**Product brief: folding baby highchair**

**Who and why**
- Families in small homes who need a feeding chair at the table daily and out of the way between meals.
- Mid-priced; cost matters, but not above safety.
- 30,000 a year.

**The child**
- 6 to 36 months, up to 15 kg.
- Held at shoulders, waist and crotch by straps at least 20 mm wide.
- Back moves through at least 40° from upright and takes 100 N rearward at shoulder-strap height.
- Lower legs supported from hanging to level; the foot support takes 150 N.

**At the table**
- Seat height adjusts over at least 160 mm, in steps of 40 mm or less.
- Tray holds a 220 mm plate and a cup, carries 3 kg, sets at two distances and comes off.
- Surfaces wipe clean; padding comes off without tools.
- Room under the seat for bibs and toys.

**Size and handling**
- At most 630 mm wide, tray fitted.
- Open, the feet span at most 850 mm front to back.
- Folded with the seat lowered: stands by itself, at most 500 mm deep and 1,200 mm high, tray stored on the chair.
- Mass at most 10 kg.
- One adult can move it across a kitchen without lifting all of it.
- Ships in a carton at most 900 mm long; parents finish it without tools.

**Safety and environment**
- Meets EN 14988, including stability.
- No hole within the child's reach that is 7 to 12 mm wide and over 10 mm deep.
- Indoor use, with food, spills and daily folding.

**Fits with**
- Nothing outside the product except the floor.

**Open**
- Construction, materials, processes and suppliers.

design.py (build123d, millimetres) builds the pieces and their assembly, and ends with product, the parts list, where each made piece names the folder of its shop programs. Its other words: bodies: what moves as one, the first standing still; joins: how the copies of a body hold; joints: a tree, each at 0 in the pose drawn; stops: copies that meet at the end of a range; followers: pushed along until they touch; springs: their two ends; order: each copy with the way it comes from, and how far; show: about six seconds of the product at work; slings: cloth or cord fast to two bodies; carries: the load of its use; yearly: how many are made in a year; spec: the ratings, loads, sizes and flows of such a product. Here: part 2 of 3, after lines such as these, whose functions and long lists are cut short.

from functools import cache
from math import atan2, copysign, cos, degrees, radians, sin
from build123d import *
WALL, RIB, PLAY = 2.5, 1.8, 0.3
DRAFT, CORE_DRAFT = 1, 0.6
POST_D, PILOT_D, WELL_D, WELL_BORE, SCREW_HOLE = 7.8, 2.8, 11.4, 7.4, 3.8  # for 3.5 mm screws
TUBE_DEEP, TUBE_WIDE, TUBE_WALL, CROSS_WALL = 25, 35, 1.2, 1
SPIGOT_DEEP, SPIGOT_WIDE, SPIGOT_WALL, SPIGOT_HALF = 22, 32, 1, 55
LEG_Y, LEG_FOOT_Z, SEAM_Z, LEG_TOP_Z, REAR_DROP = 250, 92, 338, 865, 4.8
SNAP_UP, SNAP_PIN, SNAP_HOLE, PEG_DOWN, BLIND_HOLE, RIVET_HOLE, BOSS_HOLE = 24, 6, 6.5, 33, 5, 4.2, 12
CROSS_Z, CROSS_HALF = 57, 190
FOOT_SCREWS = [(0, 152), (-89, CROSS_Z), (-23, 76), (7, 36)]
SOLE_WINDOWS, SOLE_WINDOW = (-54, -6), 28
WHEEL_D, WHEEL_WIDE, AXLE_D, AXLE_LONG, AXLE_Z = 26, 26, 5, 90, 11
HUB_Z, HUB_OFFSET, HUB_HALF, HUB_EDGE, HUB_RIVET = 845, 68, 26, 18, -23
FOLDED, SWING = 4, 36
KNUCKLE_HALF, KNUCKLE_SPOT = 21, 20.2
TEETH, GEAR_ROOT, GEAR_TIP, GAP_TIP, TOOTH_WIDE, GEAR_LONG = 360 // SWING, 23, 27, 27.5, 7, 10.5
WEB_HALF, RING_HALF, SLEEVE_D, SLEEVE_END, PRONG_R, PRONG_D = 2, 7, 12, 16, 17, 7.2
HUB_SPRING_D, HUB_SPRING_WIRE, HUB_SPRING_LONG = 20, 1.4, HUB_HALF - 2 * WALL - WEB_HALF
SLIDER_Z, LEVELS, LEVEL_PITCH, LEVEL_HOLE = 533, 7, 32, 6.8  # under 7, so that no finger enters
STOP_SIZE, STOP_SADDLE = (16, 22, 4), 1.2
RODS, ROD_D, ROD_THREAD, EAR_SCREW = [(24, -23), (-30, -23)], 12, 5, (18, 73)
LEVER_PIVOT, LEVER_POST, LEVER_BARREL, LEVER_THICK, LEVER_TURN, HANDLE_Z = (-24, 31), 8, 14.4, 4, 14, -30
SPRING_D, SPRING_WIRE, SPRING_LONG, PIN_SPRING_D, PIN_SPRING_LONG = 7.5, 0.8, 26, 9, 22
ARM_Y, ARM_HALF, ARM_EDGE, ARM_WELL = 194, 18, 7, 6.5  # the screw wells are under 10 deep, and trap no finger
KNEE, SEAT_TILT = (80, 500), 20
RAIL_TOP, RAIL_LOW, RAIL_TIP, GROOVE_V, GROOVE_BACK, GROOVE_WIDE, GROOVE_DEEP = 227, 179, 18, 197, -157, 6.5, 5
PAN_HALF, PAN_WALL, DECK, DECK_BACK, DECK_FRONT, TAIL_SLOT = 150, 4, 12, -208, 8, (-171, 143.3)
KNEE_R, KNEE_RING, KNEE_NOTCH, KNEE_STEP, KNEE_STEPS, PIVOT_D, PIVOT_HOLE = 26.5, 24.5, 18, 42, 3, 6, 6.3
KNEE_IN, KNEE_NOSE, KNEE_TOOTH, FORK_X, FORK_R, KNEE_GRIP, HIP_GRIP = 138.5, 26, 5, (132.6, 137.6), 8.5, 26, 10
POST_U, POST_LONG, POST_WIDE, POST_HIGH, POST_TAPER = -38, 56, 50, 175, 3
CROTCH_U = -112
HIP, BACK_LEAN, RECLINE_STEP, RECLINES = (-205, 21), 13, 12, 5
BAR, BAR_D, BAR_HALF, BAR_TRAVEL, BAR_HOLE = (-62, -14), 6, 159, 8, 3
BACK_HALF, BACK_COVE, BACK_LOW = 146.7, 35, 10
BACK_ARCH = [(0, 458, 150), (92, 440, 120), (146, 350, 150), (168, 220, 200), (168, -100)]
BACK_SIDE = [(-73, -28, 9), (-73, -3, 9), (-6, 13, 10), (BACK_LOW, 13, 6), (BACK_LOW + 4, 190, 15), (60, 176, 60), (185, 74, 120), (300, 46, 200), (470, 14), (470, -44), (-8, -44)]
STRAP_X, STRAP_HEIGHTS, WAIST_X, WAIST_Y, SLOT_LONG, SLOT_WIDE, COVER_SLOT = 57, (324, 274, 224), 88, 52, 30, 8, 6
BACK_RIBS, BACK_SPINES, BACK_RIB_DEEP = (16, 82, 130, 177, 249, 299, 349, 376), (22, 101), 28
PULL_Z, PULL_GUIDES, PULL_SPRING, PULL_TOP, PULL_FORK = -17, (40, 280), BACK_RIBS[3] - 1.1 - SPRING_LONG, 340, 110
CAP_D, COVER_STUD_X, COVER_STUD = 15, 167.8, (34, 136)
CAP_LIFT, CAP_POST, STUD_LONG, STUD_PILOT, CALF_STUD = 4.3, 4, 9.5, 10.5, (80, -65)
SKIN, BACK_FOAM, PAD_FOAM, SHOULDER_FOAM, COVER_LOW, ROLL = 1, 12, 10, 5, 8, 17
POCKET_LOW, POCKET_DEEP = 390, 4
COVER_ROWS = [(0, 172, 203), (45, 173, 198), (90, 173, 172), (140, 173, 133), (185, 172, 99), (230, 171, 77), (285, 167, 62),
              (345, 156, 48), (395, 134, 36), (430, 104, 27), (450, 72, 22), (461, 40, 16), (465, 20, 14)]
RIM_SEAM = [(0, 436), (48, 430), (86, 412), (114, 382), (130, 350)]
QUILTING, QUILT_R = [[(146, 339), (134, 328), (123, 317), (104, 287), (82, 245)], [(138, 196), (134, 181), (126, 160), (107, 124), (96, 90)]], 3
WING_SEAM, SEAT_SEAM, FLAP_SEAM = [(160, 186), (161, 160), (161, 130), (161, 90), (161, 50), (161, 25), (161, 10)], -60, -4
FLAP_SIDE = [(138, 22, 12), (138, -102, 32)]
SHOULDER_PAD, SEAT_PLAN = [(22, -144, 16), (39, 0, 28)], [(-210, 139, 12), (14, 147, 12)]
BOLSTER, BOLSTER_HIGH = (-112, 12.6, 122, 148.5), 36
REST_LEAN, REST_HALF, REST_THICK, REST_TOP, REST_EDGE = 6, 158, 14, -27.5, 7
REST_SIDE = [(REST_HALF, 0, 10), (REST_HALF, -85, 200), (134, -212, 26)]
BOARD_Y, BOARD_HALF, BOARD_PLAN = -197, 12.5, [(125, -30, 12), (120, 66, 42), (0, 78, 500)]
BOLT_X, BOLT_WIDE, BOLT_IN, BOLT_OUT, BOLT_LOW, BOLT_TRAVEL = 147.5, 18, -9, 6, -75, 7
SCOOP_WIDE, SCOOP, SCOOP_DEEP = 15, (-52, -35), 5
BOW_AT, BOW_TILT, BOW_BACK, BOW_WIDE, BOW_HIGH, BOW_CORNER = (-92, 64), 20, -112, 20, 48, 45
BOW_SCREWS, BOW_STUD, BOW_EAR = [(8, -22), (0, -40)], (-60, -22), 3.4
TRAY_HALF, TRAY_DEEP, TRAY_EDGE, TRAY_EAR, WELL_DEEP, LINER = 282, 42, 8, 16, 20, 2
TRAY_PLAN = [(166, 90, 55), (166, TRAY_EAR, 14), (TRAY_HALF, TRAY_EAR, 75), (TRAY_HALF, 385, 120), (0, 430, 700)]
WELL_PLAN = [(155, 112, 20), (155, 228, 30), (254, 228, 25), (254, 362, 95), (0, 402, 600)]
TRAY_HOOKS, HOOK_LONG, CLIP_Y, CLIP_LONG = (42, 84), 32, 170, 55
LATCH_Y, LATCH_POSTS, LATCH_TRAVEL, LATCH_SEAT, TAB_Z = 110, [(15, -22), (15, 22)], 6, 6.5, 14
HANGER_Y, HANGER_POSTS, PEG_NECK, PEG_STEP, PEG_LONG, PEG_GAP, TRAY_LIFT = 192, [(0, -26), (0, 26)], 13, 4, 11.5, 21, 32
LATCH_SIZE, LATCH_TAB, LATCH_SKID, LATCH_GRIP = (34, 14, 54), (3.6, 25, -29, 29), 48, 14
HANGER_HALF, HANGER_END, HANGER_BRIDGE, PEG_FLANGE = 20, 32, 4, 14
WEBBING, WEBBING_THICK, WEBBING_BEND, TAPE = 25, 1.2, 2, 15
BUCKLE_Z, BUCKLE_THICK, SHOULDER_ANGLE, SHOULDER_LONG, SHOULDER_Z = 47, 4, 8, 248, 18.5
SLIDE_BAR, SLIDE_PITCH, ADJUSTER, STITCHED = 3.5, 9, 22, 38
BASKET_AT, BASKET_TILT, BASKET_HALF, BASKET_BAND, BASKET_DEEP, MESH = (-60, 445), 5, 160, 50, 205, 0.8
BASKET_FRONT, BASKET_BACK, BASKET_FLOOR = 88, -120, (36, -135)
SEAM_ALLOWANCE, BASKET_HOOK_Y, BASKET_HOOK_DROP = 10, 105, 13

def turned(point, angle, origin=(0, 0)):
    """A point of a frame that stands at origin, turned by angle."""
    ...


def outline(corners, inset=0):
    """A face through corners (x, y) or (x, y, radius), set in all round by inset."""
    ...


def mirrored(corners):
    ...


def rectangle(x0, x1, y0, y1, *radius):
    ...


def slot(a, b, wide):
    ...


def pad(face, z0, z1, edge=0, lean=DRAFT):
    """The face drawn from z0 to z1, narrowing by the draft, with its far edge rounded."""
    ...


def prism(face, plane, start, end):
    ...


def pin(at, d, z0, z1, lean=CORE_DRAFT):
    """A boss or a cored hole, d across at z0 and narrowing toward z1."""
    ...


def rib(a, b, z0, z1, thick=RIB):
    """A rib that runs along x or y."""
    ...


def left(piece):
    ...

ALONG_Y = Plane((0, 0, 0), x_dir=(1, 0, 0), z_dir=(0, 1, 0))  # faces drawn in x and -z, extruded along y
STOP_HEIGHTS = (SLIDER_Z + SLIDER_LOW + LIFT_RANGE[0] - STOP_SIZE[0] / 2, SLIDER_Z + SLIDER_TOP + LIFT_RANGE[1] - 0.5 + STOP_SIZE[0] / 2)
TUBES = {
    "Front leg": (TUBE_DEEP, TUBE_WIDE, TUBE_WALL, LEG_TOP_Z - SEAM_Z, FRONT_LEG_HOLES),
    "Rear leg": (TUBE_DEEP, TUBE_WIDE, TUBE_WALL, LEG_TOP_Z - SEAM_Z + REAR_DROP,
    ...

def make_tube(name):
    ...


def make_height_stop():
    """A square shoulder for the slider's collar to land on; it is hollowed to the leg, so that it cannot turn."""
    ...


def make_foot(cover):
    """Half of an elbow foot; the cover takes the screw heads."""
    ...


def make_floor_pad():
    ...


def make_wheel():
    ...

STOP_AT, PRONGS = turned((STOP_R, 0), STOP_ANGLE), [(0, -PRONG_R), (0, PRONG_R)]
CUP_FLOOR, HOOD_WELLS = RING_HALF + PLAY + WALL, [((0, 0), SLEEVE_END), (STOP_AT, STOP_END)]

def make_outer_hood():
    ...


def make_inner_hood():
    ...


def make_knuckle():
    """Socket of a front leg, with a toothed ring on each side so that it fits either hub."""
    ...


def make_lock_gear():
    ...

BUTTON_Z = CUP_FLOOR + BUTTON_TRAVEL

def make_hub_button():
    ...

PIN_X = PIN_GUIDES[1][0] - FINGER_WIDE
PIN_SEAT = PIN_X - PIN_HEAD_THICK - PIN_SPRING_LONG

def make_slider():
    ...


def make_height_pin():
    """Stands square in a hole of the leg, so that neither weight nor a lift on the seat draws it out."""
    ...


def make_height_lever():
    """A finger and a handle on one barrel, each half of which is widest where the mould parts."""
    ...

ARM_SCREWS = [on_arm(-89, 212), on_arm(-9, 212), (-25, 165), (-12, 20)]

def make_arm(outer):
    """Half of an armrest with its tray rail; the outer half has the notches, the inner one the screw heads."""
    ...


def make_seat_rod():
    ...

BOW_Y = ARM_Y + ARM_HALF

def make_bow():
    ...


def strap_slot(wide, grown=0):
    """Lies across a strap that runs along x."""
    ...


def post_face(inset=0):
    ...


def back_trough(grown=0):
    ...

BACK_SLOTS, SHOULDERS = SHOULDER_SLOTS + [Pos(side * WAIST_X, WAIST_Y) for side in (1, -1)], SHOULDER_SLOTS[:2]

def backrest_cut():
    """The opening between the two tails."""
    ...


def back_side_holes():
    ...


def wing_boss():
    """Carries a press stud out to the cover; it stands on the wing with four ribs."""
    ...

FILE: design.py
def make_backrest():
    outer = BACK_HALF + WALL
    with BuildPart() as tail:
        add(prism(outline([(outer - 4.3, -44), (outer - 0.6, -44), (outer + 0.57, BACK_COVE), (outer - 5.1, BACK_COVE)]), Plane.XZ, 100, -130))
        add(prism(outline([(-100, -46), (16, -46), (130, 25), (130, 40), (-100, 40)]), Plane.YZ, 0, 200), mode=Mode.INTERSECT)
    with BuildPart() as ribs:
        add([rib((side * x, BACK_RIBS[0]), (side * x, 430), 0, -BACK_RIB_DEEP, WALL) for x in BACK_SPINES for side in (-1, 1)])
        add([rib((-145.5, y), (145.5, y), BACK_COVE, -BACK_RIB_DEEP, 3.1) for y in BACK_RIBS])
        add(prism(outline(mirrored([(BACK_SPINES[1], -BACK_RIB_DEEP - 1), (146, 14), (147.5, 40)])), Plane.XZ, -100, -450) + pad(rectangle(-150, 150, 0, 100), 40, -40, lean=0), mode=Mode.INTERSECT)
        add(prism(outline([(0, -40), (345, -40), (POCKET_LOW - 2, -2), (POCKET_LOW - 2, 40), (0, 40)]), Plane.YZ, -200, 200), mode=Mode.INTERSECT)
        add(pad(rectangle(1.8 - BACK_SPINES[0], BACK_SPINES[0] - 1.8, 0, 450, 1), -BACK_RIB_DEEP - 1, PULL_Z + PLAY), mode=Mode.SUBTRACT)
    with BuildPart() as back:
        add(back_trough(WALL))
        add([tail.part, left(tail.part), ribs.part])
        add([pin((0, y), POST_D - 0.6, 0, PULL_Z - WALL - PLAY) for y in PULL_GUIDES])
        add([rib((x, PULL_SPRING + 15), (x, PULL_SPRING + SPRING_LONG), 0, PULL_Z + PLAY) for x in (-5, 5)])
        add(back_trough(), mode=Mode.SUBTRACT)
        add(prism(outline(BACK_SIDE), Plane.YZ, -200, 200), mode=Mode.INTERSECT)
        add(pad(outline(mirrored(BACK_ARCH)), 200, -50), mode=Mode.INTERSECT)
        add(backrest_cut(), mode=Mode.SUBTRACT)
        add([wing_boss(), left(wing_boss())])
        add([place * pad(strap_slot(SLOT_WIDE), -WALL, 0, lean=0) for place in BACK_SLOTS], mode=Mode.SUBTRACT)
        add([pin((0, y), PILOT_D, PULL_Z - WALL - PLAY, -WALL) for y in PULL_GUIDES], mode=Mode.SUBTRACT)
        extrude(Plane.YZ * back_side_holes(), 200, both=True, mode=Mode.SUBTRACT)
    return back.part

def make_recline_handle():
    """A strip on the back of the backrest that draws the bar near both its ends; its face lies on z = 0."""
    half = [(PULL_FORK + 2, BAR[0] - 9, 5), (PULL_FORK + 2, BAR[0] + 7, 5), (13, BAR[0] + 28, 15), (13, PULL_TOP - 40, 15), (19, PULL_TOP - 22, 8), (19, PULL_TOP, 2)]
    with BuildPart() as handle:
        add(pad(outline(mirrored(half)), 0, -WALL))
        add(pad(rectangle(-17, 17, PULL_TOP - 5, PULL_TOP - 1.5, 1.2), -1, -30))
        add([rib((x, BAR[0]), (x, PULL_TOP - 3), -1, -9) for x in (-10, 10)] + [rib((-10, y), (10, y), -1, -8) for y in (0, 80, 160, 240)])
        add([rib((side * (PULL_FORK - 26), BAR[0] + y), (side * (PULL_FORK - 2), BAR[0] + y), 0, 6) for side in (-1, 1) for y in (-BAR_D / 2 - 1, BAR_D / 2 + 1)])
        add(rib((-7, PULL_SPRING - RIB / 2), (7, PULL_SPRING - RIB / 2), 0, 12.5))
        add([rib((x, PULL_SPRING), (x, PULL_SPRING + 4), 0, 12) for x in (-5, 5)])
        add([pad(slot((0, y), (0, y - BAR_TRAVEL), POST_D - 0.4), 0, -WALL, lean=0) for y in PULL_GUIDES], mode=Mode.SUBTRACT)
        add(pin((0, BAR[0]), BAR_HOLE + PLAY, 0, -WALL, 0), mode=Mode.SUBTRACT)
    return handle.part


def make_recline_bar():
    with BuildPart() as bar:
        Cylinder(BAR_D / 2, 2 * BAR_HALF, rotation=(0, 90, 0))
        Hole(BAR_HOLE / 2)
    return bar.part


@cache
def footboard(inset=0):
    thin, far = BOARD_HALF - inset, 100
    wedge = [(BOARD_Y + side * (thin - z * sin(radians(1.5))), z) for side, z in ((1, -40), (1, far), (-1, far), (-1, -40))]
    with BuildPart() as board:
        add(prism(outline(mirrored(BOARD_PLAN), inset), Plane.XZ, 150, 230))
        add(prism(outline(wedge), Plane.YZ, -150, 150), mode=Mode.INTERSECT)
        fillet([e for e in board.edges() if abs((e % 0.5).Y) < 0.5], 9 - inset)
        split(bisect_by=Plane.XY.offset(2 - 2 * inset))
    return board.part


REST_WINDOW, CALF_SEAT = (-107, 107, BOARD_Y + BOARD_HALF + 1, -122), REST_THICK - CAP_LIFT


def bolt_pocket_face():
    half = BOLT_WIDE / 2 + 0.8
    return rectangle(BOLT_X + BOLT_IN - 0.7, BOLT_X + BOLT_OUT + 0.7, -half, half, 2)


def bolt_pocket():
    """A dimple in the floor clears the scar of the bolt's gate."""
    floor = BOLT_LOW - BOLT_TRAVEL
    with BuildPart() as pocket:
        add(pad(bolt_pocket_face(), REST_TOP, floor, lean=CORE_DRAFT))
        add(pin((BOLT_X + 1.2, 0), 4.4, floor, floor - 0.6, 10))
    return ALONG_Y.location * pocket.part


def rest_side_holes():
    """The pivot's hole through the fork, and the window in which a finger draws the bolt through its whole travel."""
    low, high, half = SCOOP[0] - BOLT_TRAVEL - 1, SCOOP[1] + 2, SCOOP_WIDE / 2 + 0.5
    window = outline([(low, -half, 7.5), (high, -half, 2), (high, half, 2), (low, half, 7.5)])
    return [Plane.YZ.location * pin((0, 0), PIVOT_HOLE, FORK_X[0] - 1, REST_HALF + 6, 0), prism(window, Plane.YZ, BOLT_X + BOLT_OUT - 1, REST_HALF + 6)]


def cheek(radius, front, x0, x1):
    """One side of the fork round the pan's knee; it is thickest where the mould parts."""
    lean, root = KNEE_R * sin(radians(DRAFT)), REST_THICK - 0.5
    with BuildPart() as plate:
        with BuildSketch(Plane.YZ):
            Circle(radius)
            add(outline([(0, -radius), (0, front), (-10, front), (REST_TOP + 3, root - 1), (REST_TOP - 4, root - 1), (REST_TOP - 4, -root)]))
        extrude(amount=x1)
        add(prism(outline([(x0 + lean, -KNEE_R), (x1 - lean, -KNEE_R), (x1, 0), (x1 - lean, KNEE_R), (x0 + lean, KNEE_R), (x0, 0)]), Plane.XZ, -30, 40), mode=Mode.INTERSECT)
    return plate.part


def make_footrest():
    x0, x1, y0, y1 = REST_WINDOW
    face = outline(mirrored(REST_SIDE))
    with BuildPart() as room:
        add(pad(outline(mirrored(REST_SIDE), WALL + 0.2), -REST_THICK, REST_THICK - WALL, REST_EDGE - WALL))
        add(pad(rectangle(-200, 200, -250, REST_TOP - WALL), -REST_THICK, REST_THICK), mode=Mode.INTERSECT)
        add(pad(rectangle(x0 - WALL, x1 + WALL, y0 - WALL, y1 + WALL, 20 + WALL), REST_THICK, 0), mode=Mode.SUBTRACT)
        add(pad(rectangle(FORK_X[1] - WALL, 170, BOLT_LOW - BOLT_TRAVEL - WALL, 0, 3), REST_THICK, -12.5), mode=Mode.SUBTRACT)
        add(pad(rectangle(FORK_X[0] - 0.4, FORK_X[1], -50, 0, 2), REST_THICK, -REST_THICK - 1), mode=Mode.SUBTRACT)
        add([pin(CALF_STUD, CAP_D + 1 + 2 * WALL, REST_THICK, CALF_SEAT - WALL), pin(CALF_STUD, POST_D, CALF_SEAT, CALF_SEAT - STUD_PILOT - 2)], mode=Mode.SUBTRACT)
    with BuildPart() as rest:
        add([pad(face, 0, REST_THICK, REST_EDGE), pad(face, 0, -REST_THICK)])
        add(prism(outline([(REST_TOP, 0), (REST_TOP - 0.4, 20), (20, 20), (20, -20), (REST_TOP - 0.4, -20)]), Plane.YZ, -200, 200), mode=Mode.SUBTRACT)
        add([footboard(), cheek(KNEE_RING, 12, PAN_HALF + PAN_WALL + PLAY, REST_HALF), cheek(FORK_R, FORK_R, *FORK_X)])
        add([room.part, footboard(WALL), bolt_pocket()], mode=Mode.SUBTRACT)
        add([pad(rectangle(x0, x1, y0, y1, 20), REST_THICK, -REST_THICK), pin(CALF_STUD, CAP_D + 1, REST_THICK, CALF_SEAT), pin(CALF_STUD, PILOT_D, CALF_SEAT, CALF_SEAT - STUD_PILOT)], mode=Mode.SUBTRACT)
        add(rest_side_holes(), mode=Mode.SUBTRACT)
        add(pad(rectangle(-45, 45, REST_TOP - 10, 0), -REST_THICK, -3), mode=Mode.SUBTRACT)  # lets the crotch post and its screws pass
        split(bisect_by=Plane.YZ)
        mirror(about=Plane.YZ)
    return rest.part


BOLT_SEAT = BOLT_LOW - BOLT_TRAVEL + SPRING_LONG


def make_footrest_bolt():
    """Slides in either side rail of the footrest; x across its width, y up, z outward."""
    body = outline(mirrored([(BOLT_WIDE / 2, BOLT_LOW, 2), (BOLT_WIDE / 2 + 0.5, REST_TOP + 0.5, 2)]))
    tooth = rectangle(-KNEE_TOOTH / 2, KNEE_TOOTH / 2, REST_TOP - 3, -KNEE_NOTCH - 0.1, 0.5)
    half, floor = SCOOP_WIDE / 2, BOLT_OUT - SCOOP_DEEP
    with BuildPart() as bolt:
        add([pad(body, 0, BOLT_OUT, 1.8), pad(body, 0, BOLT_IN, 1.8), pad(tooth, 0, BOLT_OUT - 0.2), pad(tooth, 0, BOLT_IN + 0.2)])
        add(pad(rectangle(-half, half, *SCOOP, 5), BOLT_OUT, floor, 1, 2), mode=Mode.SUBTRACT)
        add(pad(rectangle(-6.5, 6.5, BOLT_LOW + WALL, SCOOP[0] - 9, 2), BOLT_OUT, floor + 0.3, 0.5, 2), mode=Mode.SUBTRACT)
        add(pad(rectangle(-7, 7, BOLT_SEAT + WALL, REST_TOP - 4, 2), BOLT_IN, floor - 2.2, 0.5, 2), mode=Mode.SUBTRACT)
        add(pad(rectangle(-4.2, 4.2, BOLT_LOW - 2, BOLT_SEAT + 0.2), BOLT_IN, BOLT_IN + SPRING_D + 0.6, 0.5, 2), mode=Mode.SUBTRACT)
    return bolt.part


@cache
def tray_body(inset=0):
    with BuildPart() as body:
        add(pad(outline(mirrored(TRAY_PLAN), inset), -TRAY_DEEP, -inset, TRAY_EDGE - inset))
        add(tray_well(inset), mode=Mode.SUBTRACT)
    return body.part


@cache
def tray_well(grown=0):
    return pad(outline(mirrored(WELL_PLAN), -grown), 2, -WELL_DEEP - grown, 10 + grown, 5)


CHANNEL_IN, CHANNEL_OUT = ARM_Y - ARM_HALF - 0.4, ARM_Y + ARM_HALF + 0.4
HOOK_TOP = GROOVE_V + GROOVE_WIDE / 2 - PLAY - RAIL_TOP - WALL
LATCH_X = CHANNEL_OUT + 3.5
TRAY_POSTS = [(LATCH_X + x, LATCH_Y + y) for x, y in LATCH_POSTS] + [(LEG_Y + x, HANGER_Y + y) for x, y in HANGER_POSTS]


def hook_windows():
    return [pad(rectangle(CHANNEL_OUT - 5.6, CHANNEL_OUT + 0.9, y - HOOK_LONG / 2 - 1, y + HOOK_LONG / 2 + 1), 0, HOOK_TOP) for y in TRAY_HOOKS]


def clip_window():
    return prism(rectangle(CLIP_Y - 11, CLIP_Y + 11, -19.5, -14.8), Plane.YZ, TRAY_HALF - 5, TRAY_HALF + 1)


def rail_mouth():
    """Where the arm's rail enters its channel."""
    return pad(rectangle(CHANNEL_IN - 0.7, CHANNEL_OUT + 0.7, 0, TRAY_EAR + 12), -TRAY_DEEP, -WALL)

def make_tray():
    seat = LATCH_X - LATCH_SEAT + SPRING_LONG
    with BuildPart() as ribs:
        add([rib((x, 0), (x, 185), 0, -38, thick) for x, thick in ((CHANNEL_IN - 1.2, 2.4), (CHANNEL_OUT + 1.6, 3.2))])
        add([rib((CHANNEL_OUT + 1.2, y), (TRAY_HALF, y), 0, -36, 2.2) for y in (35, 47, 59, 72, 148)])
        add([pin(p, POST_D - 0.6, 0, -WALL - TAB_Z - PLAY) for p in TRAY_POSTS])
        add(rib((seat + RIB / 2, LATCH_Y - 6), (seat + RIB / 2, LATCH_Y + 6), 0, -17))
        add([rib((seat - 6, LATCH_Y + y), (seat, LATCH_Y + y), 0, -17) for y in (-5, 5)])
        add([pad(rectangle(CHANNEL_OUT - 4.2, CHANNEL_OUT + 1, y - HOOK_LONG / 2, y + HOOK_LONG / 2), HOOK_TOP, HOOK_TOP - 4.5) for y in TRAY_HOOKS])
        add(pad(rectangle(CHANNEL_OUT - 2, LATCH_X + 1, LATCH_Y - 6.2, LATCH_Y + 6.2), -40, -WALL, lean=CORE_DRAFT), mode=Mode.SUBTRACT)
        add(tray_body(WALL / 2), mode=Mode.INTERSECT)
    with BuildPart() as tray:
        add(tray_body())
        add(tray_body(WALL), mode=Mode.SUBTRACT)
        add(ribs.part)
        add([*hook_windows(), *[pin(p, PILOT_D, -WALL - TAB_Z - PLAY, -WALL) for p in TRAY_POSTS]], mode=Mode.SUBTRACT)
        add([clip_window(), rail_mouth()], mode=Mode.SUBTRACT)
        split(bisect_by=Plane.YZ)
        mirror(about=Plane.YZ)
    return tray.part


def barb_window():
    return pad(rectangle(TRAY_HALF - 1.7, TRAY_HALF + 0.1, CLIP_Y - 11, CLIP_Y + 11), LINER, -15, lean=CORE_DRAFT)


def make_tray_liner():
    y0, y1 = CLIP_Y - CLIP_LONG / 2, CLIP_Y + CLIP_LONG / 2
    with BuildPart() as liner:
        add(pad(outline(mirrored(TRAY_PLAN), TRAY_EDGE + 1), 0, LINER))
        add(pad(rectangle(TRAY_HALF - 12, TRAY_HALF + 1.8, y0, y1), 0, LINER))
        add(pad(rectangle(TRAY_HALF - 0.3, TRAY_HALF + 1.8, y0, y1), 0, -19, lean=CORE_DRAFT))
        add(prism(outline([(TRAY_HALF - 1.2, -15), (TRAY_HALF + 0.5, -15), (TRAY_HALF + 0.5, -19), (TRAY_HALF, -19), (TRAY_HALF - 1.2, -15.8)]),
                  Plane.XZ, -CLIP_Y - 10, 10 - CLIP_Y))
        add(barb_window(), mode=Mode.SUBTRACT)
        add(tray_well(-PLAY) & pad(rectangle(-300, 300, 0, 450), -50, LINER / 2, lean=0))
        add(tray_well(-PLAY - LINER), mode=Mode.SUBTRACT)
        split(bisect_by=Plane.YZ)
        mirror(about=Plane.YZ)
    return liner.part

def make_tray_latch():
    """x outward from the rail, z away from the tray's deck; a finger pulls it by the recess, and the skid keeps it from cocking."""
    long, half, high = LATCH_SIZE
    with BuildPart() as latch:
        add([pad(rectangle(0, long, -half, half, 3), 0, high, 1), pad(rectangle(long - 4, LATCH_SKID, 1 - half, half - 1, 3), 0, 3.5)])
        add(pad(outline([(-8.3, -4), (-6.8, -5.8), (3, -5.8), (3, 5.8), (-6.8, 5.8), (-8.3, 4)]), 0, 19))
        add([pad(rectangle(*LATCH_TAB, 4), TAB_Z - WALL, TAB_Z), pad(rectangle(*LATCH_TAB[:2], -half - PLAY, half + PLAY), TAB_Z - WALL, 0)])
        add([pad(rectangle(2, long - 2, 2 - half, half - 2, 1.5), 0, high - LATCH_GRIP - 2), pad(rectangle(-LATCH_SEAT - 0.2, 5, -4.1, 4.1), 0, 17)], mode=Mode.SUBTRACT)
        add(pad(rectangle(3, long - 3.5, 3 - half, half - 3, 2), high, high - LATCH_GRIP), mode=Mode.SUBTRACT)
        add([pad(slot((x - LATCH_TRAVEL, y), (x, y), POST_D - 0.6), 0, TAB_Z, lean=0) for x, y in LATCH_POSTS], mode=Mode.SUBTRACT)
    return latch.part


HANGER_HIGH = TRAY_DEEP + PEG_GAP - WALL - PEG_STEP - 0.5


def hanger_hollows():
    """The room for the peg's head, and that for the tray's post under each bridge."""
    inner = HANGER_HALF - WALL
    return [pad(rectangle(-inner, inner, -inner, HANGER_HALF + 0.4), 0, HANGER_HIGH - 3),
            *[pad(rectangle(-inner, inner, *ends), 0, TAB_Z + PLAY) for ends in ((-HANGER_END - 1, -HANGER_HALF), (inner, HANGER_END + 1))]]


def make_tray_hanger():
    """z away from the tray's deck; the slot opens toward the tray's front."""
    with BuildPart() as hanger:
        add(pad(rectangle(-HANGER_HALF, HANGER_HALF, -HANGER_HALF, HANGER_HALF, 2.4), 0, HANGER_HIGH, 1))
        add(pad(rectangle(-HANGER_HALF, HANGER_HALF, -HANGER_END, HANGER_END, 1), 0, TAB_Z + PLAY + HANGER_BRIDGE))
        add(hanger_hollows(), mode=Mode.SUBTRACT)
        add(pad(slot((0, 0.2), (0, 30), PEG_NECK + 0.4), HANGER_HIGH - 3, HANGER_HIGH, lean=0), mode=Mode.SUBTRACT)
        with Locations(*HANGER_POSTS):
            Hole(SCREW_HOLE / 2)
    return hanger.part


def make_tray_peg():
    neck, bore = PEG_NECK / 2, BLIND_HOLE / 2
    half = [(0, bore), (0.8, PEG_FLANGE), (PEG_STEP - 0.6, PEG_FLANGE), (PEG_STEP, neck), (2 * PEG_STEP, neck), (2 * PEG_STEP + 0.3, 11),
            (PEG_LONG - 0.6, 11, 1), (PEG_LONG, bore)]
    with BuildPart() as peg:
        with BuildSketch():
            add(outline(half))
        revolve(axis=Axis.X)
    return peg.part


def cushion_section(half, rim, inset):
    """Up the outside, over the rolled rim and down into the hollow of the back."""
    r, floor = min(ROLL, half / 4, rim / 2), BACK_FOAM + SKIN
    steep = min(1, max(0, (rim - floor - r) / 40))
    shoulder, dip = Vector(half - 2 * r, rim - 0.45 * r * steep), Vector(half - (3 - steep) * r, rim - r * steep)
    down = (dip - shoulder).normalized()
    knee, inward = dip + down * max(0.75 * (dip.Y - floor), 0.5), Vector(-down.Y, down.X) * inset
    wide, high, base, pull = half - inset, rim - inset, -10, 0.45 * (r - inset)
    spans = [[(wide, rim - r), (wide, high - pull), (wide - pull, high), (half - r, high)],
             [(half - r, high), (half - 1.5 * r + steep * inset, high), shoulder + inward + down * steep * inset / 2, dip + inward],
             [dip + inward, knee + inward, ((0.55 + 0.4 * steep) * dip.X + steep * inset, floor - inset), (0, floor - inset)]]
    side = [Edge.make_line((wide, base), (wide, rim - r)), *[Edge.make_bezier(*span) for span in spans]]
    return Wire([*side, *[edge.mirror(Plane.YZ) for edge in side], Edge.make_line((-wide, base), (wide, base))])


@cache
def back_cushion(inset=0):
    """The padded form of the backrest; the cover is what lies between it and the same form set in by one skin."""
    top = COVER_ROWS[-1][0]
    return Solid.make_loft([Plane.XZ.offset(inset * (y / top) ** 4 - y) * cushion_section(half, rim, inset) for y, half, rim in COVER_ROWS])


def back_sleeves(grown):
    return [place * pad(strap_slot(COVER_SLOT, grown), -12, 60, lean=-DRAFT) for place in BACK_SLOTS]


@cache
def back_form(inset=0):
    """The cushion with its quilting seams and the sleeves that the straps pass through."""
    seams, rows = [], [*QUILTING, WING_SEAM]
    for row in [*rows, *[[(-x, y) for x, y in row] for row in rows], [(-x, y) for x, y in RIM_SEAM[:0:-1]] + RIM_SEAM]:
        hits = [cushion_face(x, y) for x, y in row]
        path = Edge.make_spline([point + normal * (QUILT_R / 2 if 0 < k < len(row) - 1 else 2 * QUILT_R) for k, (point, normal) in enumerate(hits)])
        seams.append(Solid.sweep(Face(Wire.make_circle(QUILT_R + inset, Plane(path @ 0, z_dir=path % 0))), Wire([path])))
    with BuildPart() as form:
        add(back_cushion(inset))
        add(seams, mode=Mode.SUBTRACT)
        add(back_sleeves(inset), mode=Mode.SUBTRACT)
        fillet([e for e in form.edges(Select.NEW) if e.bounding_box().min.Z > 0], 2 * SKIN - inset)
    return form.part


@cache
def cushion_face(x, y):
    return max(back_cushion(0).find_intersection_points(Axis((x, y, 0), (0, 0, 1))), key=lambda hit: hit[0].Z)


@cache
def back_pad(inset=0):
    """The form between the face of the backrest and the cover's lower hem."""
    with BuildPart() as form:
        add(back_form(inset))
        add(pad(rectangle(-200, 200, COVER_LOW, 500), 0, 250, lean=0), mode=Mode.INTERSECT)
    return form.part


def make_back_cover():
    """The two sides of the skin, closed along the open back and the hem."""
    forms = back_pad(0), back_pad(SKIN)
    faces = [face for form in forms for face in form.faces()]
    for axis in (Axis.Y, Axis.Z):
        outer, inner = (form.faces().filter_by(axis).sort_by(axis)[0] for form in forms)
        faces = [face for face in faces if face not in (outer, inner)] + (outer - inner).faces()
    with BuildPart() as cover:
        add(Solid(Shell(faces)))
        add([Plane.YZ.location * pin(COVER_STUD, CAP_POST, side * COVER_STUD_X, side * 200, 0) for side in (-1, 1)], mode=Mode.SUBTRACT)
    return cover.part


def shell_room():
    """The room of the backrest and its studs in the foam; it is open below, so that the cover slips on from above."""
    rim = [(0, -20), (0, BACK_SIDE[4][1] + 4), *BACK_SIDE[5:-2], (470, -20)]
    with BuildPart() as room:
        add(prism(outline(rim, -PLAY), Plane.YZ, -BACK_HALF - 8, BACK_HALF + 8))
        add(pad(outline(mirrored(BACK_ARCH)), -50, 200, lean=0), mode=Mode.INTERSECT)
        add(pad(rectangle(-200, 200, -10, COVER_STUD[0] + 12), -20, COVER_STUD[1] + 12))
        add(back_trough(), mode=Mode.SUBTRACT)
    return room.part


def make_back_foam():
    """Moulded with a closed skin; it fills the wings and the rolled rim."""
    with BuildPart() as foam:
        add(back_pad(SKIN))
        add([shell_room(), *back_sleeves(3 * SKIN)], mode=Mode.SUBTRACT)
    return foam.part


@cache
def pocket_form(inset=0):
    with BuildPart() as form:
        extrude(section(back_cushion(inset), Plane.XY, mode=Mode.PRIVATE), POCKET_DEEP - inset, dir=(0, 0, 1))
        split(bisect_by=Plane.XZ.offset(10 - POCKET_LOW), keep=Keep.BOTTOM)
    return form.part


def make_cover_pocket():
    """Sewn behind the head of the cover, it hangs the cover on the top of the backrest; z backward."""
    with BuildPart() as pocket:
        add(pocket_form())
        add(pocket_form(SKIN), mode=Mode.SUBTRACT)
        split(bisect_by=Plane.XZ.offset(-POCKET_LOW), keep=Keep.BOTTOM)
    return pocket.part


COVER_PLANS = {"seat": SEAT_PLAN + [(u, -y, r) for u, y, r in reversed(SEAT_PLAN)], "calf": mirrored(FLAP_SIDE), "shoulder": mirrored(SHOULDER_PAD)}
PADDED = {"seat": PAD_FOAM, "calf": PAD_FOAM, "shoulder": SHOULDER_FOAM + WEBBING_THICK / 2}


@cache
def cushion(name, inset=0):
    """The padded form of a flat cover, which the skin is drawn over."""
    high = PADDED[name] + SKIN
    with BuildPart() as form:
        add(pad(outline(COVER_PLANS[name], inset), 0, high - inset, high - SKIN - inset, 0))
        if name == "calf":
            add(Plane.YZ.location * pin((FLAP_SEAM, high + QUILT_R / 2), 2 * (QUILT_R + inset), -150, 150, 0), mode=Mode.SUBTRACT)
        if name == "seat":
            u0, u1, y0, y1 = BOLSTER
            add(Plane.XZ.location * pin((SEAT_SEAM, high + QUILT_R / 2), 2 * (QUILT_R + inset), -150, 150, 0), mode=Mode.SUBTRACT)
            add(pad(rectangle(u0 + inset, u1 - inset, y0 + inset, y1 - inset, 12 - inset), 0, BOLSTER_HIGH - inset, 10 - inset, 0))
            split(bisect_by=Plane.XZ, keep=Keep.BOTTOM)
            mirror(about=Plane.XZ)
            add([Pos(u, 0) * pad(face, 0, 20, lean=0) for u, face in ((POST_U, post_face(-0.2 - inset)), (CROTCH_U, strap_slot(COVER_SLOT, inset)))], mode=Mode.SUBTRACT)
    return form.part


def make_cover(name):
    with BuildPart() as cover:
        add(cushion(name))
        add(cushion(name, SKIN), mode=Mode.SUBTRACT)
    return cover.part


def make_seat_foam():
    """Moulded with a closed skin; it fills the bolsters, and its window clears the screw bosses of the crotch post."""
    with BuildPart() as foam:
        add(cushion("seat", SKIN))
        add(pad(rectangle(POST_U - 37, POST_U + 32, -32, 32, 5), 0, 20), mode=Mode.SUBTRACT)
    return foam.part


BASKET_SIDE = [(BASKET_FRONT, BASKET_BAND - SEAM_ALLOWANCE), (BASKET_FRONT, BASKET_BAND + 1), *[(x, BASKET_DEEP) for x in BASKET_FLOOR],
               (BASKET_BACK, BASKET_BAND + 1), (BASKET_BACK, BASKET_BAND - SEAM_ALLOWANCE)]
FLATS = {"Calf foam": PAD_FOAM, "Calf lining": SKIN, "Shoulder foam": SHOULDER_FOAM, "Basket side": MESH}


def flat_face(name):
    """The pieces that are cut from sheet and stay flat."""
    with BuildSketch() as face:
        if name == "Basket side":
            add(outline(BASKET_SIDE, -MESH / 2))
        elif name == "Shoulder foam":
            add(outline(COVER_PLANS["shoulder"], PADDED["shoulder"] + SKIN))
        else:  # above these the flap is bare cloth, which folds as the footrest rises
            add(outline(COVER_PLANS["calf"], PAD_FOAM if name == "Calf foam" else 0))
            split(bisect_by=Plane.XZ.offset(REST_THICK + 1))
        if name == "Calf lining":
            with Locations(*mirrored([CALF_STUD])):
                Circle(CAP_POST / 2, mode=Mode.SUBTRACT)
    return face.face()


def make_flat(name):
    with BuildPart() as flat:
        extrude(flat_face(name), FLATS[name], dir=(0, 0, 1))
    return flat.part


# Straps: width, thickness, the path of their middle in x and z, and holes on its first length
HALF_WEB, DOUBLED = WEBBING_THICK / 2, WEBBING_THICK + 0.1
OVER, UNDER, WRAP = BUCKLE_Z + BUCKLE_THICK + HALF_WEB, BUCKLE_Z - HALF_WEB, SLIDE_BAR / 2 + HALF_WEB
ANCHOR_Z, CROTCH_ANCHOR_V, SLIDE_Z = -WALL - SLIDE_BAR / 2, DECK - WALL - SLIDE_BAR / 2, OVER + WRAP
BUCKLE_WAIST, BUCKLE_CROTCH, CROTCH_V = 42, WAIST_Y - 27, DECK + PAD_FOAM + SKIN + HALF_WEB
ROD_AT, BAND_OUT = (RODS[0][0], SLIDER_Z + RODS[0][1]), MESH / 2 + HALF_WEB


def anchor_eye(x, z, side):
    """Round the middle bar of an anchor, which lies across its slot behind the shell; the end before it is stitched to the strap."""
    return [(x + way * side * (WRAP + 0.3), z - WRAP) for way in (1, -1)]


def adjuster(x, side):
    """Through a slide, round a bar of the buckle at x, and back through the slide."""
    first = [(ADJUSTER + 8, SLIDE_Z - 4.1), (ADJUSTER, SLIDE_Z + 3.2), (ADJUSTER - 11.8, UNDER), (0, UNDER)]
    back = [(0, OVER), (ADJUSTER - 8, OVER), (ADJUSTER, SLIDE_Z + 5), (ADJUSTER + 8, OVER)]
    return [(x + side * along, z) for along, z in first + back]


def end_stop(x, z, side):
    """The free end is folded back and stitched, so that it cannot run out through the slide."""
    return [(x, z), (x, z + 4.2), (x - side * 10, z + 4.2)]


SHOULDER_KNEE, SHOULDER_TURN = (STITCHED + 2, SHOULDER_Z), SHOULDER_LONG - ADJUSTER - 13.5
SHOULDER_PATH = [(STITCHED + 1, SHOULDER_Z - DOUBLED), (1, SHOULDER_Z - DOUBLED), *anchor_eye(0, ANCHOR_Z, 1), (-0.3, SHOULDER_Z), SHOULDER_KNEE,
                 *adjuster(SHOULDER_LONG, -1), (SHOULDER_TURN, OVER), (SHOULDER_TURN, OVER + 10), *end_stop(SHOULDER_TURN + 55, OVER + 10, 1)]
WAIST_PATH = [(WAIST_X - HALF_WEB, 8 + STITCHED), (WAIST_X - HALF_WEB, 8), *anchor_eye(WAIST_X, ANCHOR_Z, -1), (WAIST_X + 0.7, 8), (WAIST_X + 0.7, SLIDE_Z - 4.1),
              *adjuster(BUCKLE_WAIST, 1), (112, OVER), *[(112 - x, OVER + z) for z, x in end_stop(55, 0, 1)]]
CROTCH_PATH = [(CROTCH_U + STITCHED - 1, CROTCH_V), (CROTCH_U + 1, CROTCH_V), *anchor_eye(CROTCH_U, CROTCH_ANCHOR_V, 1), (CROTCH_U - 0.3, CROTCH_V + DOUBLED),
               (CROTCH_U + STITCHED + 2, CROTCH_V + DOUBLED), (CROTCH_U + STITCHED + 2, CROTCH_V + 6),
               *[turned(p, BACK_LEAN, HIP) for p in ((OVER, 1), (OVER, BUCKLE_CROTCH), (UNDER, BUCKLE_CROTCH), (UNDER, 0.9))], (CROTCH_U - 5, CROTCH_V + 6.3)]
BAND_X, BAND_Y = (BASKET_BACK - BAND_OUT, BASKET_FRONT + BAND_OUT), BASKET_HALF + HALF_WEB
BAND_PATH = [(BAND_X[0], 10), (BAND_X[0], -BAND_Y), (BAND_X[1], -BAND_Y), (BAND_X[1], BAND_Y), (BAND_X[0], BAND_Y), (BAND_X[0] - 1.4, -10)]
ON_BAND = [turned((BAND_X[1] + side * WEBBING_THICK, z), BASKET_TILT, BASKET_AT) for side, z in ((1, -30), (1, 2), (-1, 2), (-1, -30))]
HOOK_EYE = [(ROD_AT[0] + side * 2.7, ROD_AT[1] - BASKET_HOOK_DROP - 0.8) for side in (1, -1)]
HANGER_IN = BAND_Y + WEBBING_THICK - BOW_Y - CAP_LIFT - HALF_WEB
STRAPS = {
    "Shoulder strap": (WEBBING, WEBBING_THICK, SHOULDER_PATH, []),
    "Waist strap": (WEBBING, WEBBING_THICK, WAIST_PATH, []),
    "Crotch strap": (WEBBING, WEBBING_THICK, CROTCH_PATH, []),
    "Rear hanger": (TAPE, WEBBING_THICK, [(-10, 0), (36, 0), (108, HANGER_IN), (150, HANGER_IN)], [(0, CAP_POST)]),
    "Front hanger": (TAPE, WEBBING_THICK, [*ON_BAND[:2], *HOOK_EYE, *ON_BAND[2:]], []),
    "Basket band": (BASKET_BAND, WEBBING_THICK, BAND_PATH, []),
    "Basket mesh": (2 * (BASKET_HALF - MESH), MESH, BASKET_SIDE, []),
}


def make_strap(name):
    wide, thick, path, holes = STRAPS[name]
    with BuildPart() as strap:
        with BuildSketch(Plane.XZ):
            with BuildLine():
                FilletPolyline(*path, radius=WEBBING_BEND)
            trace(line_width=thick)
        extrude(amount=wide / 2, both=True)
        for x, d in holes:
            add(pin((x, 0), d, -2, 2, 0), mode=Mode.SUBTRACT)
    return strap.part


def make_spring(d, wire, long):
    with BuildPart() as spring:
        with BuildSketch():
            Circle(d / 2)
            Circle(d / 2 - wire, mode=Mode.SUBTRACT)
        extrude(amount=long)
    return spring.part


# Bought parts


def turned_part(profile):
    with BuildPart() as part:
        with BuildSketch(Plane.XZ):
            add(outline(profile))
        revolve(axis=Axis.Z)
    return part.part


def make_screw(d, long, head, high, point):
    with BuildPart() as screw:
        add(turned_part([(0, -long), (d / 2 - point / 2, -long), (d / 2, point - long), (d / 2, 0), (head / 2, 0), (head / 2, 0.6 * high), (0.35 * head, high), (0, high)]))
        with Locations((0, 0, high)):
            for angle in (0, 90):
                Box(d, d / 5, high, rotation=(0, 0, angle), mode=Mode.SUBTRACT)
    return screw.part


def make_button_screw():
    with BuildPart() as screw:
        add(turned_part([(0, -16), (1.9, -16), (2.5, -15.4), (2.5, 0), (4.75, 0), (4.75, 0.5), (3, 2.75, 2), (0, 2.75)]))
        with BuildSketch(Plane.XY.offset(1)):
            RegularPolygon(1.5, 6, major_radius=False)
        extrude(amount=2, mode=Mode.SUBTRACT)
    return screw.part


def make_rivet(d, grip):
    head = [(0.875 * d, 0), (0.8 * d, 0.6 * d, 0.55 * d), (0, 0.6 * d)]
    return turned_part([(d / 2, 0), *head, *[(r, -grip - z, *more) for r, z, *more in reversed(head)], (d / 2, -grip)])


def make_blind_rivet(d, grip):
    return turned_part([(0, 0.42 * d), (d / 2, 0.42 * d), (1.05 * d, 0.15 * d), (1.05 * d, 0), (d / 2, 0), (d / 2, -grip), (0.7 * d, -grip - 0.5), (d / 2, -grip - d), (0, -grip - d)])


def make_press_stud():
    with BuildPart() as stud:
        add(make_screw(3.5, STUD_LONG, 6, 2.4, 2.8))
        add(turned_part([(2.9, 0), (6.5, 0), (6.5, 0.8), (4.5, 0.8), (4.5, 1.8), (4.8, 2.6), (4.4, 3.6), (3.6, 3.6), (3.6, 0.8), (2.9, 0.8)]))
    return stud.part

def make_press_cap():
    socket = [(0, 3.8), (4.9, 3.8), (4.9, 2.4), (4.5, 1.6), (4.5, 0.8), (7, 0.8), (7, CAP_LIFT), (CAP_POST / 2, CAP_LIFT)]
    cap = [(CAP_POST / 2, 0), (CAP_D / 2, 0), (CAP_D / 2, 1.4, 1), (4, 2.1, 8), (0, 2.1)]
    return turned_part(socket + [(r, CAP_LIFT + WEBBING_THICK + z, *more) for r, z, *more in cap])


def make_basket_hook():
    r, mouth = ROD_D / 2, ROD_D / 2 - 0.5
    with BuildPart() as hook:
        with BuildSketch(Plane.XZ):
            Circle(r + WALL)
            add(rectangle(-1.5, 1.5, -BASKET_HOOK_DROP - 5, -r, 1))
            Circle(r, mode=Mode.SUBTRACT)
            add(outline([(0, -mouth), (3.5, -mouth), (10, -8), (10, 8), (3.5, mouth), (0, mouth)]), mode=Mode.SUBTRACT)
        extrude(amount=TAPE / 2 + 3, both=True)
        with Locations((0, 0, -BASKET_HOOK_DROP)):
            Box(4, TAPE + 1, 3, mode=Mode.SUBTRACT)
    return hook.part


def make_axle():
    r = AXLE_D / 2
    return turned_part([(0, 0), (r - 0.5, 0), (r, 0.5), (r, AXLE_LONG - 0.5), (r - 0.5, AXLE_LONG), (0, AXLE_LONG)])


def make_washer():
    return turned_part([(1.85, 0), (5.5, 0), (5.5, 0.8), (1.85, 0.8)])


def make_snap_button():
    seat = SPIGOT_DEEP / 2 - SPIGOT_WALL
    z = seat - 0.25
    with BuildPart() as clip:
        with BuildSketch(Plane.XZ):
            with BuildLine():
                FilletPolyline((5, z), (-5, z), (-37, 2.4), (-37, -2.4), (-5, -z), (5, -z), radius=1.8)
            trace(line_width=0.5)
        extrude(amount=4, both=True)
        add(turned_part([(0, seat), (SNAP_PIN / 2, seat), (SNAP_PIN / 2, seat + 4.2, 2.4), (0, seat + 4.2)]))
    return clip.part


def make_buckle():
    with BuildPart() as buckle:
        add(pad(outline(mirrored([(18, BUCKLE_CROTCH - 6, 4), (24, WAIST_Y - 18, 4), (48, WAIST_Y - 18, 6), (48, WAIST_Y + 20, 6), (40, WAIST_Y + 34, 6)])), 0, BUCKLE_THICK, lean=0))
        add(Pos(0, WAIST_Y - 1) * turned_part([(0, 0), (20, 0), (20, 11, 5), (12, 11), (12, 13, 1), (0, 13)]))
        with BuildSketch():
            with Locations(*[place * Pos(SHOULDER_LONG, 0) for place in SHOULDERS], (-BUCKLE_WAIST, WAIST_Y), (BUCKLE_WAIST, WAIST_Y), Location((0, BUCKLE_CROTCH), 90)):
                Rectangle(4, WEBBING + 1.5)
        extrude(amount=BUCKLE_THICK, mode=Mode.SUBTRACT)
    return buckle.part


def make_strap_slide():
    """Three bars between two rails; the steel anchors have the same sizes."""
    with BuildPart() as slide:
        with BuildSketch(Plane.XZ):
            with GridLocations(SLIDE_PITCH, 0, 3, 1):
                RectangleRounded(SLIDE_BAR, SLIDE_BAR, 1.6)
        extrude(amount=WEBBING / 2 + 4, both=True)
        with BuildSketch(Plane.XZ.offset(WEBBING / 2 + 0.75), Plane.XZ.offset(-WEBBING / 2 - 4)):
            RectangleRounded(2 * SLIDE_PITCH + SLIDE_BAR, SLIDE_BAR, 1.6)
        extrude(amount=3.25)
    return slide.part


# Places


def across(place):
    """The mirror image of a place on the other side of the chair, for a piece mirrored in its own x."""
    at = Plane(place)
    origin, x_dir, z_dir = (Vector(v.X, -v.Y, v.Z) for v in (at.origin, at.x_dir, at.z_dir))
    return Location(Plane(origin, -x_dir, z_dir))


def both(*places):
    return [*places, *map(across, places)]


OUTWARD, FLIP = Rot(90, 0, 0), Rot(0, 180, 0)
FRONT = Location()

REAR = Pos(-HUB_OFFSET, 0, HUB_Z) * Rot(0, FOLDED, 0) * Rot(0, 0, 180) * Pos(HUB_OFFSET, 0, -HUB_Z - REAR_DROP)
LEGS = [frame * Pos(0, y) for frame, y in ((FRONT, -LEG_Y), (FRONT, LEG_Y), (REAR, LEG_Y), (REAR, -LEG_Y))]
FEET = [frame * Location(Plane((0, y, 0), (0, y, 0), (y, 0, 0))) for frame, y in ((FRONT, -LEG_Y), (FRONT, LEG_Y), (REAR, LEG_Y), (REAR, -LEG_Y))]
HUB = Pos(-HUB_OFFSET, -LEG_Y, HUB_Z) * OUTWARD
HOOD = HUB * Rot(0, 0, -FOLDED)
SLIDER = Pos(0, -LEG_Y, SLIDER_Z) * OUTWARD
LEVER = SLIDER * Pos(*LEVER_PIVOT)
ARM = Pos(0, -ARM_Y, SLIDER_Z) * OUTWARD
BOW = Pos(BOW_AT[0], 0, SLIDER_Z + BOW_AT[1]) * Rot(0, -BOW_TILT, 0)
SEAT = Pos(KNEE[0], 0, KNEE[1]) * Rot(0, SEAT_TILT, 0)
FACING = Location(Plane.YZ)
BACK = SEAT * Pos(HIP[0], 0, HIP[1]) * Rot(0, -BACK_LEAN, 0) * FACING
REST = SEAT * Rot(0, -REST_LEAN, 0) * FACING
BOLT = SEAT * Rot(0, -REST_LEAN, 0) * Pos(0, -BOLT_X) * OUTWARD
TRAY = REAR * Location(Plane((TUBE_DEEP / 2 + PEG_GAP + TRAY_DEEP, 0, SEAM_Z - PEG_DOWN + HANGER_Y), (0, -1, 0), (1, 0, 0)))
LATCH = TRAY * Pos(-LATCH_X, LATCH_Y, -WALL - PLAY / 2) * FLIP
HANGER = TRAY * Pos(-LEG_Y, HANGER_Y, -WALL) * FLIP
BASKET = Pos(BASKET_AT[0], 0, BASKET_AT[1]) * Rot(0, -BASKET_TILT, 0) * Rot(180, 0, 0)
TO_X = Rot(0, 90, 0)
PIN = SLIDER * Pos(PIN_X, 0) * TO_X
HUB_COIL, PIN_COIL, PULL_COIL = HOOD * Pos(0, 0, WALL - HUB_HALF), SLIDER * Pos(PIN_SEAT, 0) * TO_X, BACK * Pos(0, PULL_SPRING, PULL_Z + 7) * Rot(-90, 0, 0)
BOLT_COIL, LATCH_COIL = BOLT * Pos(0, BOLT_SEAT, BOLT_IN + SPRING_D / 2 + 0.2) * OUTWARD, LATCH * Pos(-LATCH_SEAT, 0, 9) * TO_X

if __name__ == "__main__":
    tube = {name: make_tube(name) for name in TUBES}
    strap = {name: make_strap(name) for name in STRAPS}
    foot, foot_cover, outer_hood, inner_hood = make_foot(False), make_foot(True), make_outer_hood(), make_inner_hood()
    left_foot, left_foot_cover = left(foot), left(foot_cover)
    slider, lever, arm, arm_cover = make_slider(), make_height_lever(), make_arm(True), make_arm(False)
    floor_pad, wheel, axle, knuckle, gear, button = make_floor_pad(), make_wheel(), make_axle(), make_knuckle(), make_lock_gear(), make_hub_button()
    rod, bolt, latch, hanger, peg = make_seat_rod(), make_footrest_bolt(), make_tray_latch(), make_tray_hanger(), make_tray_peg()
    shoulder_pad, shoulder_foam = make_cover("shoulder"), make_flat("Shoulder foam")
    height_pin, height_stop, pin_spring = make_height_pin(), make_height_stop(), make_spring(PIN_SPRING_D, SPRING_WIRE, PIN_SPRING_LONG)
    hub_spring, spring = make_spring(HUB_SPRING_D, HUB_SPRING_WIRE, HUB_SPRING_LONG), make_spring(SPRING_D, SPRING_WIRE, SPRING_LONG)
    screw, big_screw = (make_screw(d, long, 1.9 * d, 0.83 * d, 0.8 * d) for d, long in ((3.5, 13), (4.8, 25)))
    rod_screw, washer, snap, slide, anchor = make_button_screw(), make_washer(), make_snap_button(), make_strap_slide(), make_strap_slide()
    hood_rivet, knuckle_rivet = make_rivet(4, 2 * HUB_HALF), make_rivet(4, 2 * KNUCKLE_SPOT)
    hip_rivet, knee_rivet = make_rivet(PIVOT_D, HIP_GRIP), make_rivet(PIVOT_D, KNEE_GRIP)
    stop_rivet, spigot_rivet, peg_rivet = (make_blind_rivet(4.8, grip) for grip in (STOP_SIZE[2] + TUBE_WALL, 2.5, PEG_LONG + 2.5))
    stud, cap, basket_side, basket_hook = make_press_stud(), make_press_cap(), make_flat("Basket side"), make_basket_hook()
    half_turn = Rot(0, 0, 180)
    lower_legs = [leg * half_turn for leg in LEGS[:2]] + LEGS[2:]
    covers = [FEET[0], FEET[1] * FLIP, FEET[2] * FLIP, FEET[3]]
    pad_lean = degrees(atan2(*reversed(tuple(Vector(adjuster(SHOULDER_LONG, -1)[0]) - Vector(SHOULDER_KNEE))[:2])))
    shoulder_pads = [BACK * place * Pos(SHOULDER_KNEE[0], 0, SHOULDER_Z) * Rot(0, -pad_lean, 0) * Pos(22, 0) * Rot(0, 0, 90) * half for place in SHOULDERS for half in (Pos(), FLIP)]
    bow_stud = BOW * Pos(BOW_STUD[0], -BOW_Y, BOW_STUD[1]) * Rot(0, BOW_TILT, 0) * OUTWARD
    rear_hanger = bow_stud * Pos(0, 0, CAP_LIFT + HALF_WEB) * Rot(0, 0, -78)
    studs = [*both(BACK * Pos(-COVER_STUD_X, *COVER_STUD) * Rot(0, -90, 0)), *both(REST * Pos(-CALF_STUD[0], CALF_STUD[1], CALF_SEAT)), *both(bow_stud)]
    leg_stops = [leg * Pos(-TUBE_DEEP / 2, 0, z) * Rot(0, -90, 0) for leg in LEGS[:2] for z in STOP_HEIGHTS]
    waists = [BACK * Pos(0, WAIST_Y) * Rot(0, 0, angle) for angle in (0, 180)]
    assembly = Compound(children=[
        *[leg * Pos(0, 0, SEAM_Z) * tube["Front leg"] for leg in LEGS[:2]],  # Front leg
        *[leg * Pos(0, 0, SEAM_Z) * tube["Rear leg"] for leg in LEGS[2:]],  # Rear leg
        *[leg * Pos(0, 0, LEG_FOOT_Z) * tube["Lower leg"] for leg in lower_legs],  # Lower leg
        *[leg * Pos(0, 0, SEAM_Z - SPIGOT_HALF) * tube["Leg spigot"] for leg in LEGS],  # Leg spigot
        *[leg * Pos(0, 0, SEAM_Z + SNAP_UP - (SNAP_HOLE - SNAP_PIN) / 2) * Rot(0, -90, 0) * snap for leg in LEGS],  # Snap button
        *[leg * Pos(TUBE_DEEP / 2, 0, SEAM_Z - PEG_DOWN) * TO_X * spigot_rivet for leg in lower_legs[:2]],  # Spigot rivet
        *[leg * Pos(TUBE_DEEP / 2, 0, SEAM_Z - PEG_DOWN) * peg for leg in LEGS[2:]],  # Tray peg
        *[leg * Pos(TUBE_DEEP / 2 + PEG_LONG, 0, SEAM_Z - PEG_DOWN) * TO_X * peg_rivet for leg in LEGS[2:]],  # Peg rivet
        *[place * height_stop for place in leg_stops],  # Height stop
        *[place * Pos(0, 0, STOP_SIZE[2]) * stop_rivet for place in leg_stops],  # Stop rivet
        *[frame * Pos(0, CROSS_HALF, CROSS_Z) * OUTWARD * tube["Cross tube"] for frame in (FRONT, REAR)],  # Cross tube
        *[FEET[k] * foot for k in (1, 2)],  # Foot shell A
        *[FEET[k] * FLIP * left_foot for k in (0, 3)],  # Foot shell B
        *[covers[k] * foot_cover for k in (0, 3)],  # Foot cover A
        *[covers[k] * left_foot_cover for k in (1, 2)],  # Foot cover B
        *[covers[k] * Pos(x * hand, y, WALL) * screw for k, hand in enumerate((1, -1, -1, 1)) for x, y in FOOT_SCREWS],  # Foot screw
        *[place * Pos(x, 0) * floor_pad for place in FEET[:2] for x in SOLE_WINDOWS],  # Floor pad
        *[place * Pos(x, AXLE_Z) * TO_X * wheel for place in FEET[2:] for x in SOLE_WINDOWS],  # Wheel
        *[place * Pos((sum(SOLE_WINDOWS) - AXLE_LONG) / 2, AXLE_Z) * TO_X * axle for place in FEET[2:]],  # Axle
        HOOD * outer_hood,  # Outer hood right-1
        across(HOOD) * left(outer_hood),  # Outer hood left-1
        HOOD * FLIP * left(inner_hood),  # Inner hood right-1
        across(HOOD * FLIP) * inner_hood,  # Inner hood left-1
        *[Pos(0, y) * HUB * knuckle for y in (0, 2 * LEG_Y)],  # Knuckle
        *[place * button for place in both(HOOD * Pos(0, 0, BUTTON_Z))],  # Hub button
        *[place * gear for place in both(HOOD * Pos(0, 0, -WEB_HALF - GEAR_LONG))],  # Lock gear
        *[place * screw for place in both(*[HOOD * Pos(*p, -WEB_HALF - WALL) * FLIP for p in PRONGS])],  # Gear screw
        *[place * hub_spring for place in both(HUB_COIL)],  # Hub spring
        *[place * big_screw for place in both(*[HOOD * Pos(*p, -end - WALL) * FLIP for p, end in HOOD_WELLS])],  # Hood screw
        *[place * hood_rivet for place in both(HOOD * Pos(-HUB_OFFSET, HUB_RIVET, HUB_HALF))],  # Hood rivet
        *[place * knuckle_rivet for place in both(HUB * Pos(HUB_OFFSET, HUB_RIVET, KNUCKLE_SPOT))],  # Knuckle rivet
        SLIDER * slider,  # Slider right-1
        across(SLIDER) * left(slider),  # Slider left-1
        LEVER * lever,  # Height lever right-1
        across(LEVER) * left(lever),  # Height lever left-1
        *[place * height_pin for place in both(PIN)],  # Height pin
        *[place * pin_spring for place in both(PIN_COIL)],  # Pin spring
        BOW * make_bow(),  # Rear bow-1
        *[place * big_screw for place in both(*[BOW * Pos(x, BOW_EAR - (BOW_HIGH + z - 4) * sin(radians(DRAFT)) - BOW_Y, z) * Rot(-90, 0, 0) for x, z in BOW_SCREWS])],  # Bow screw
        ARM * arm,  # Arm right-1
        across(ARM) * left(arm),  # Arm left-1
        ARM * FLIP * left(arm_cover),  # Arm cover right-1
        across(ARM * FLIP) * arm_cover,  # Arm cover left-1
        *[place * screw for place in both(*[ARM * Pos(*p, -ARM_WELL - WALL) * FLIP for p in ARM_SCREWS])],  # Arm screw
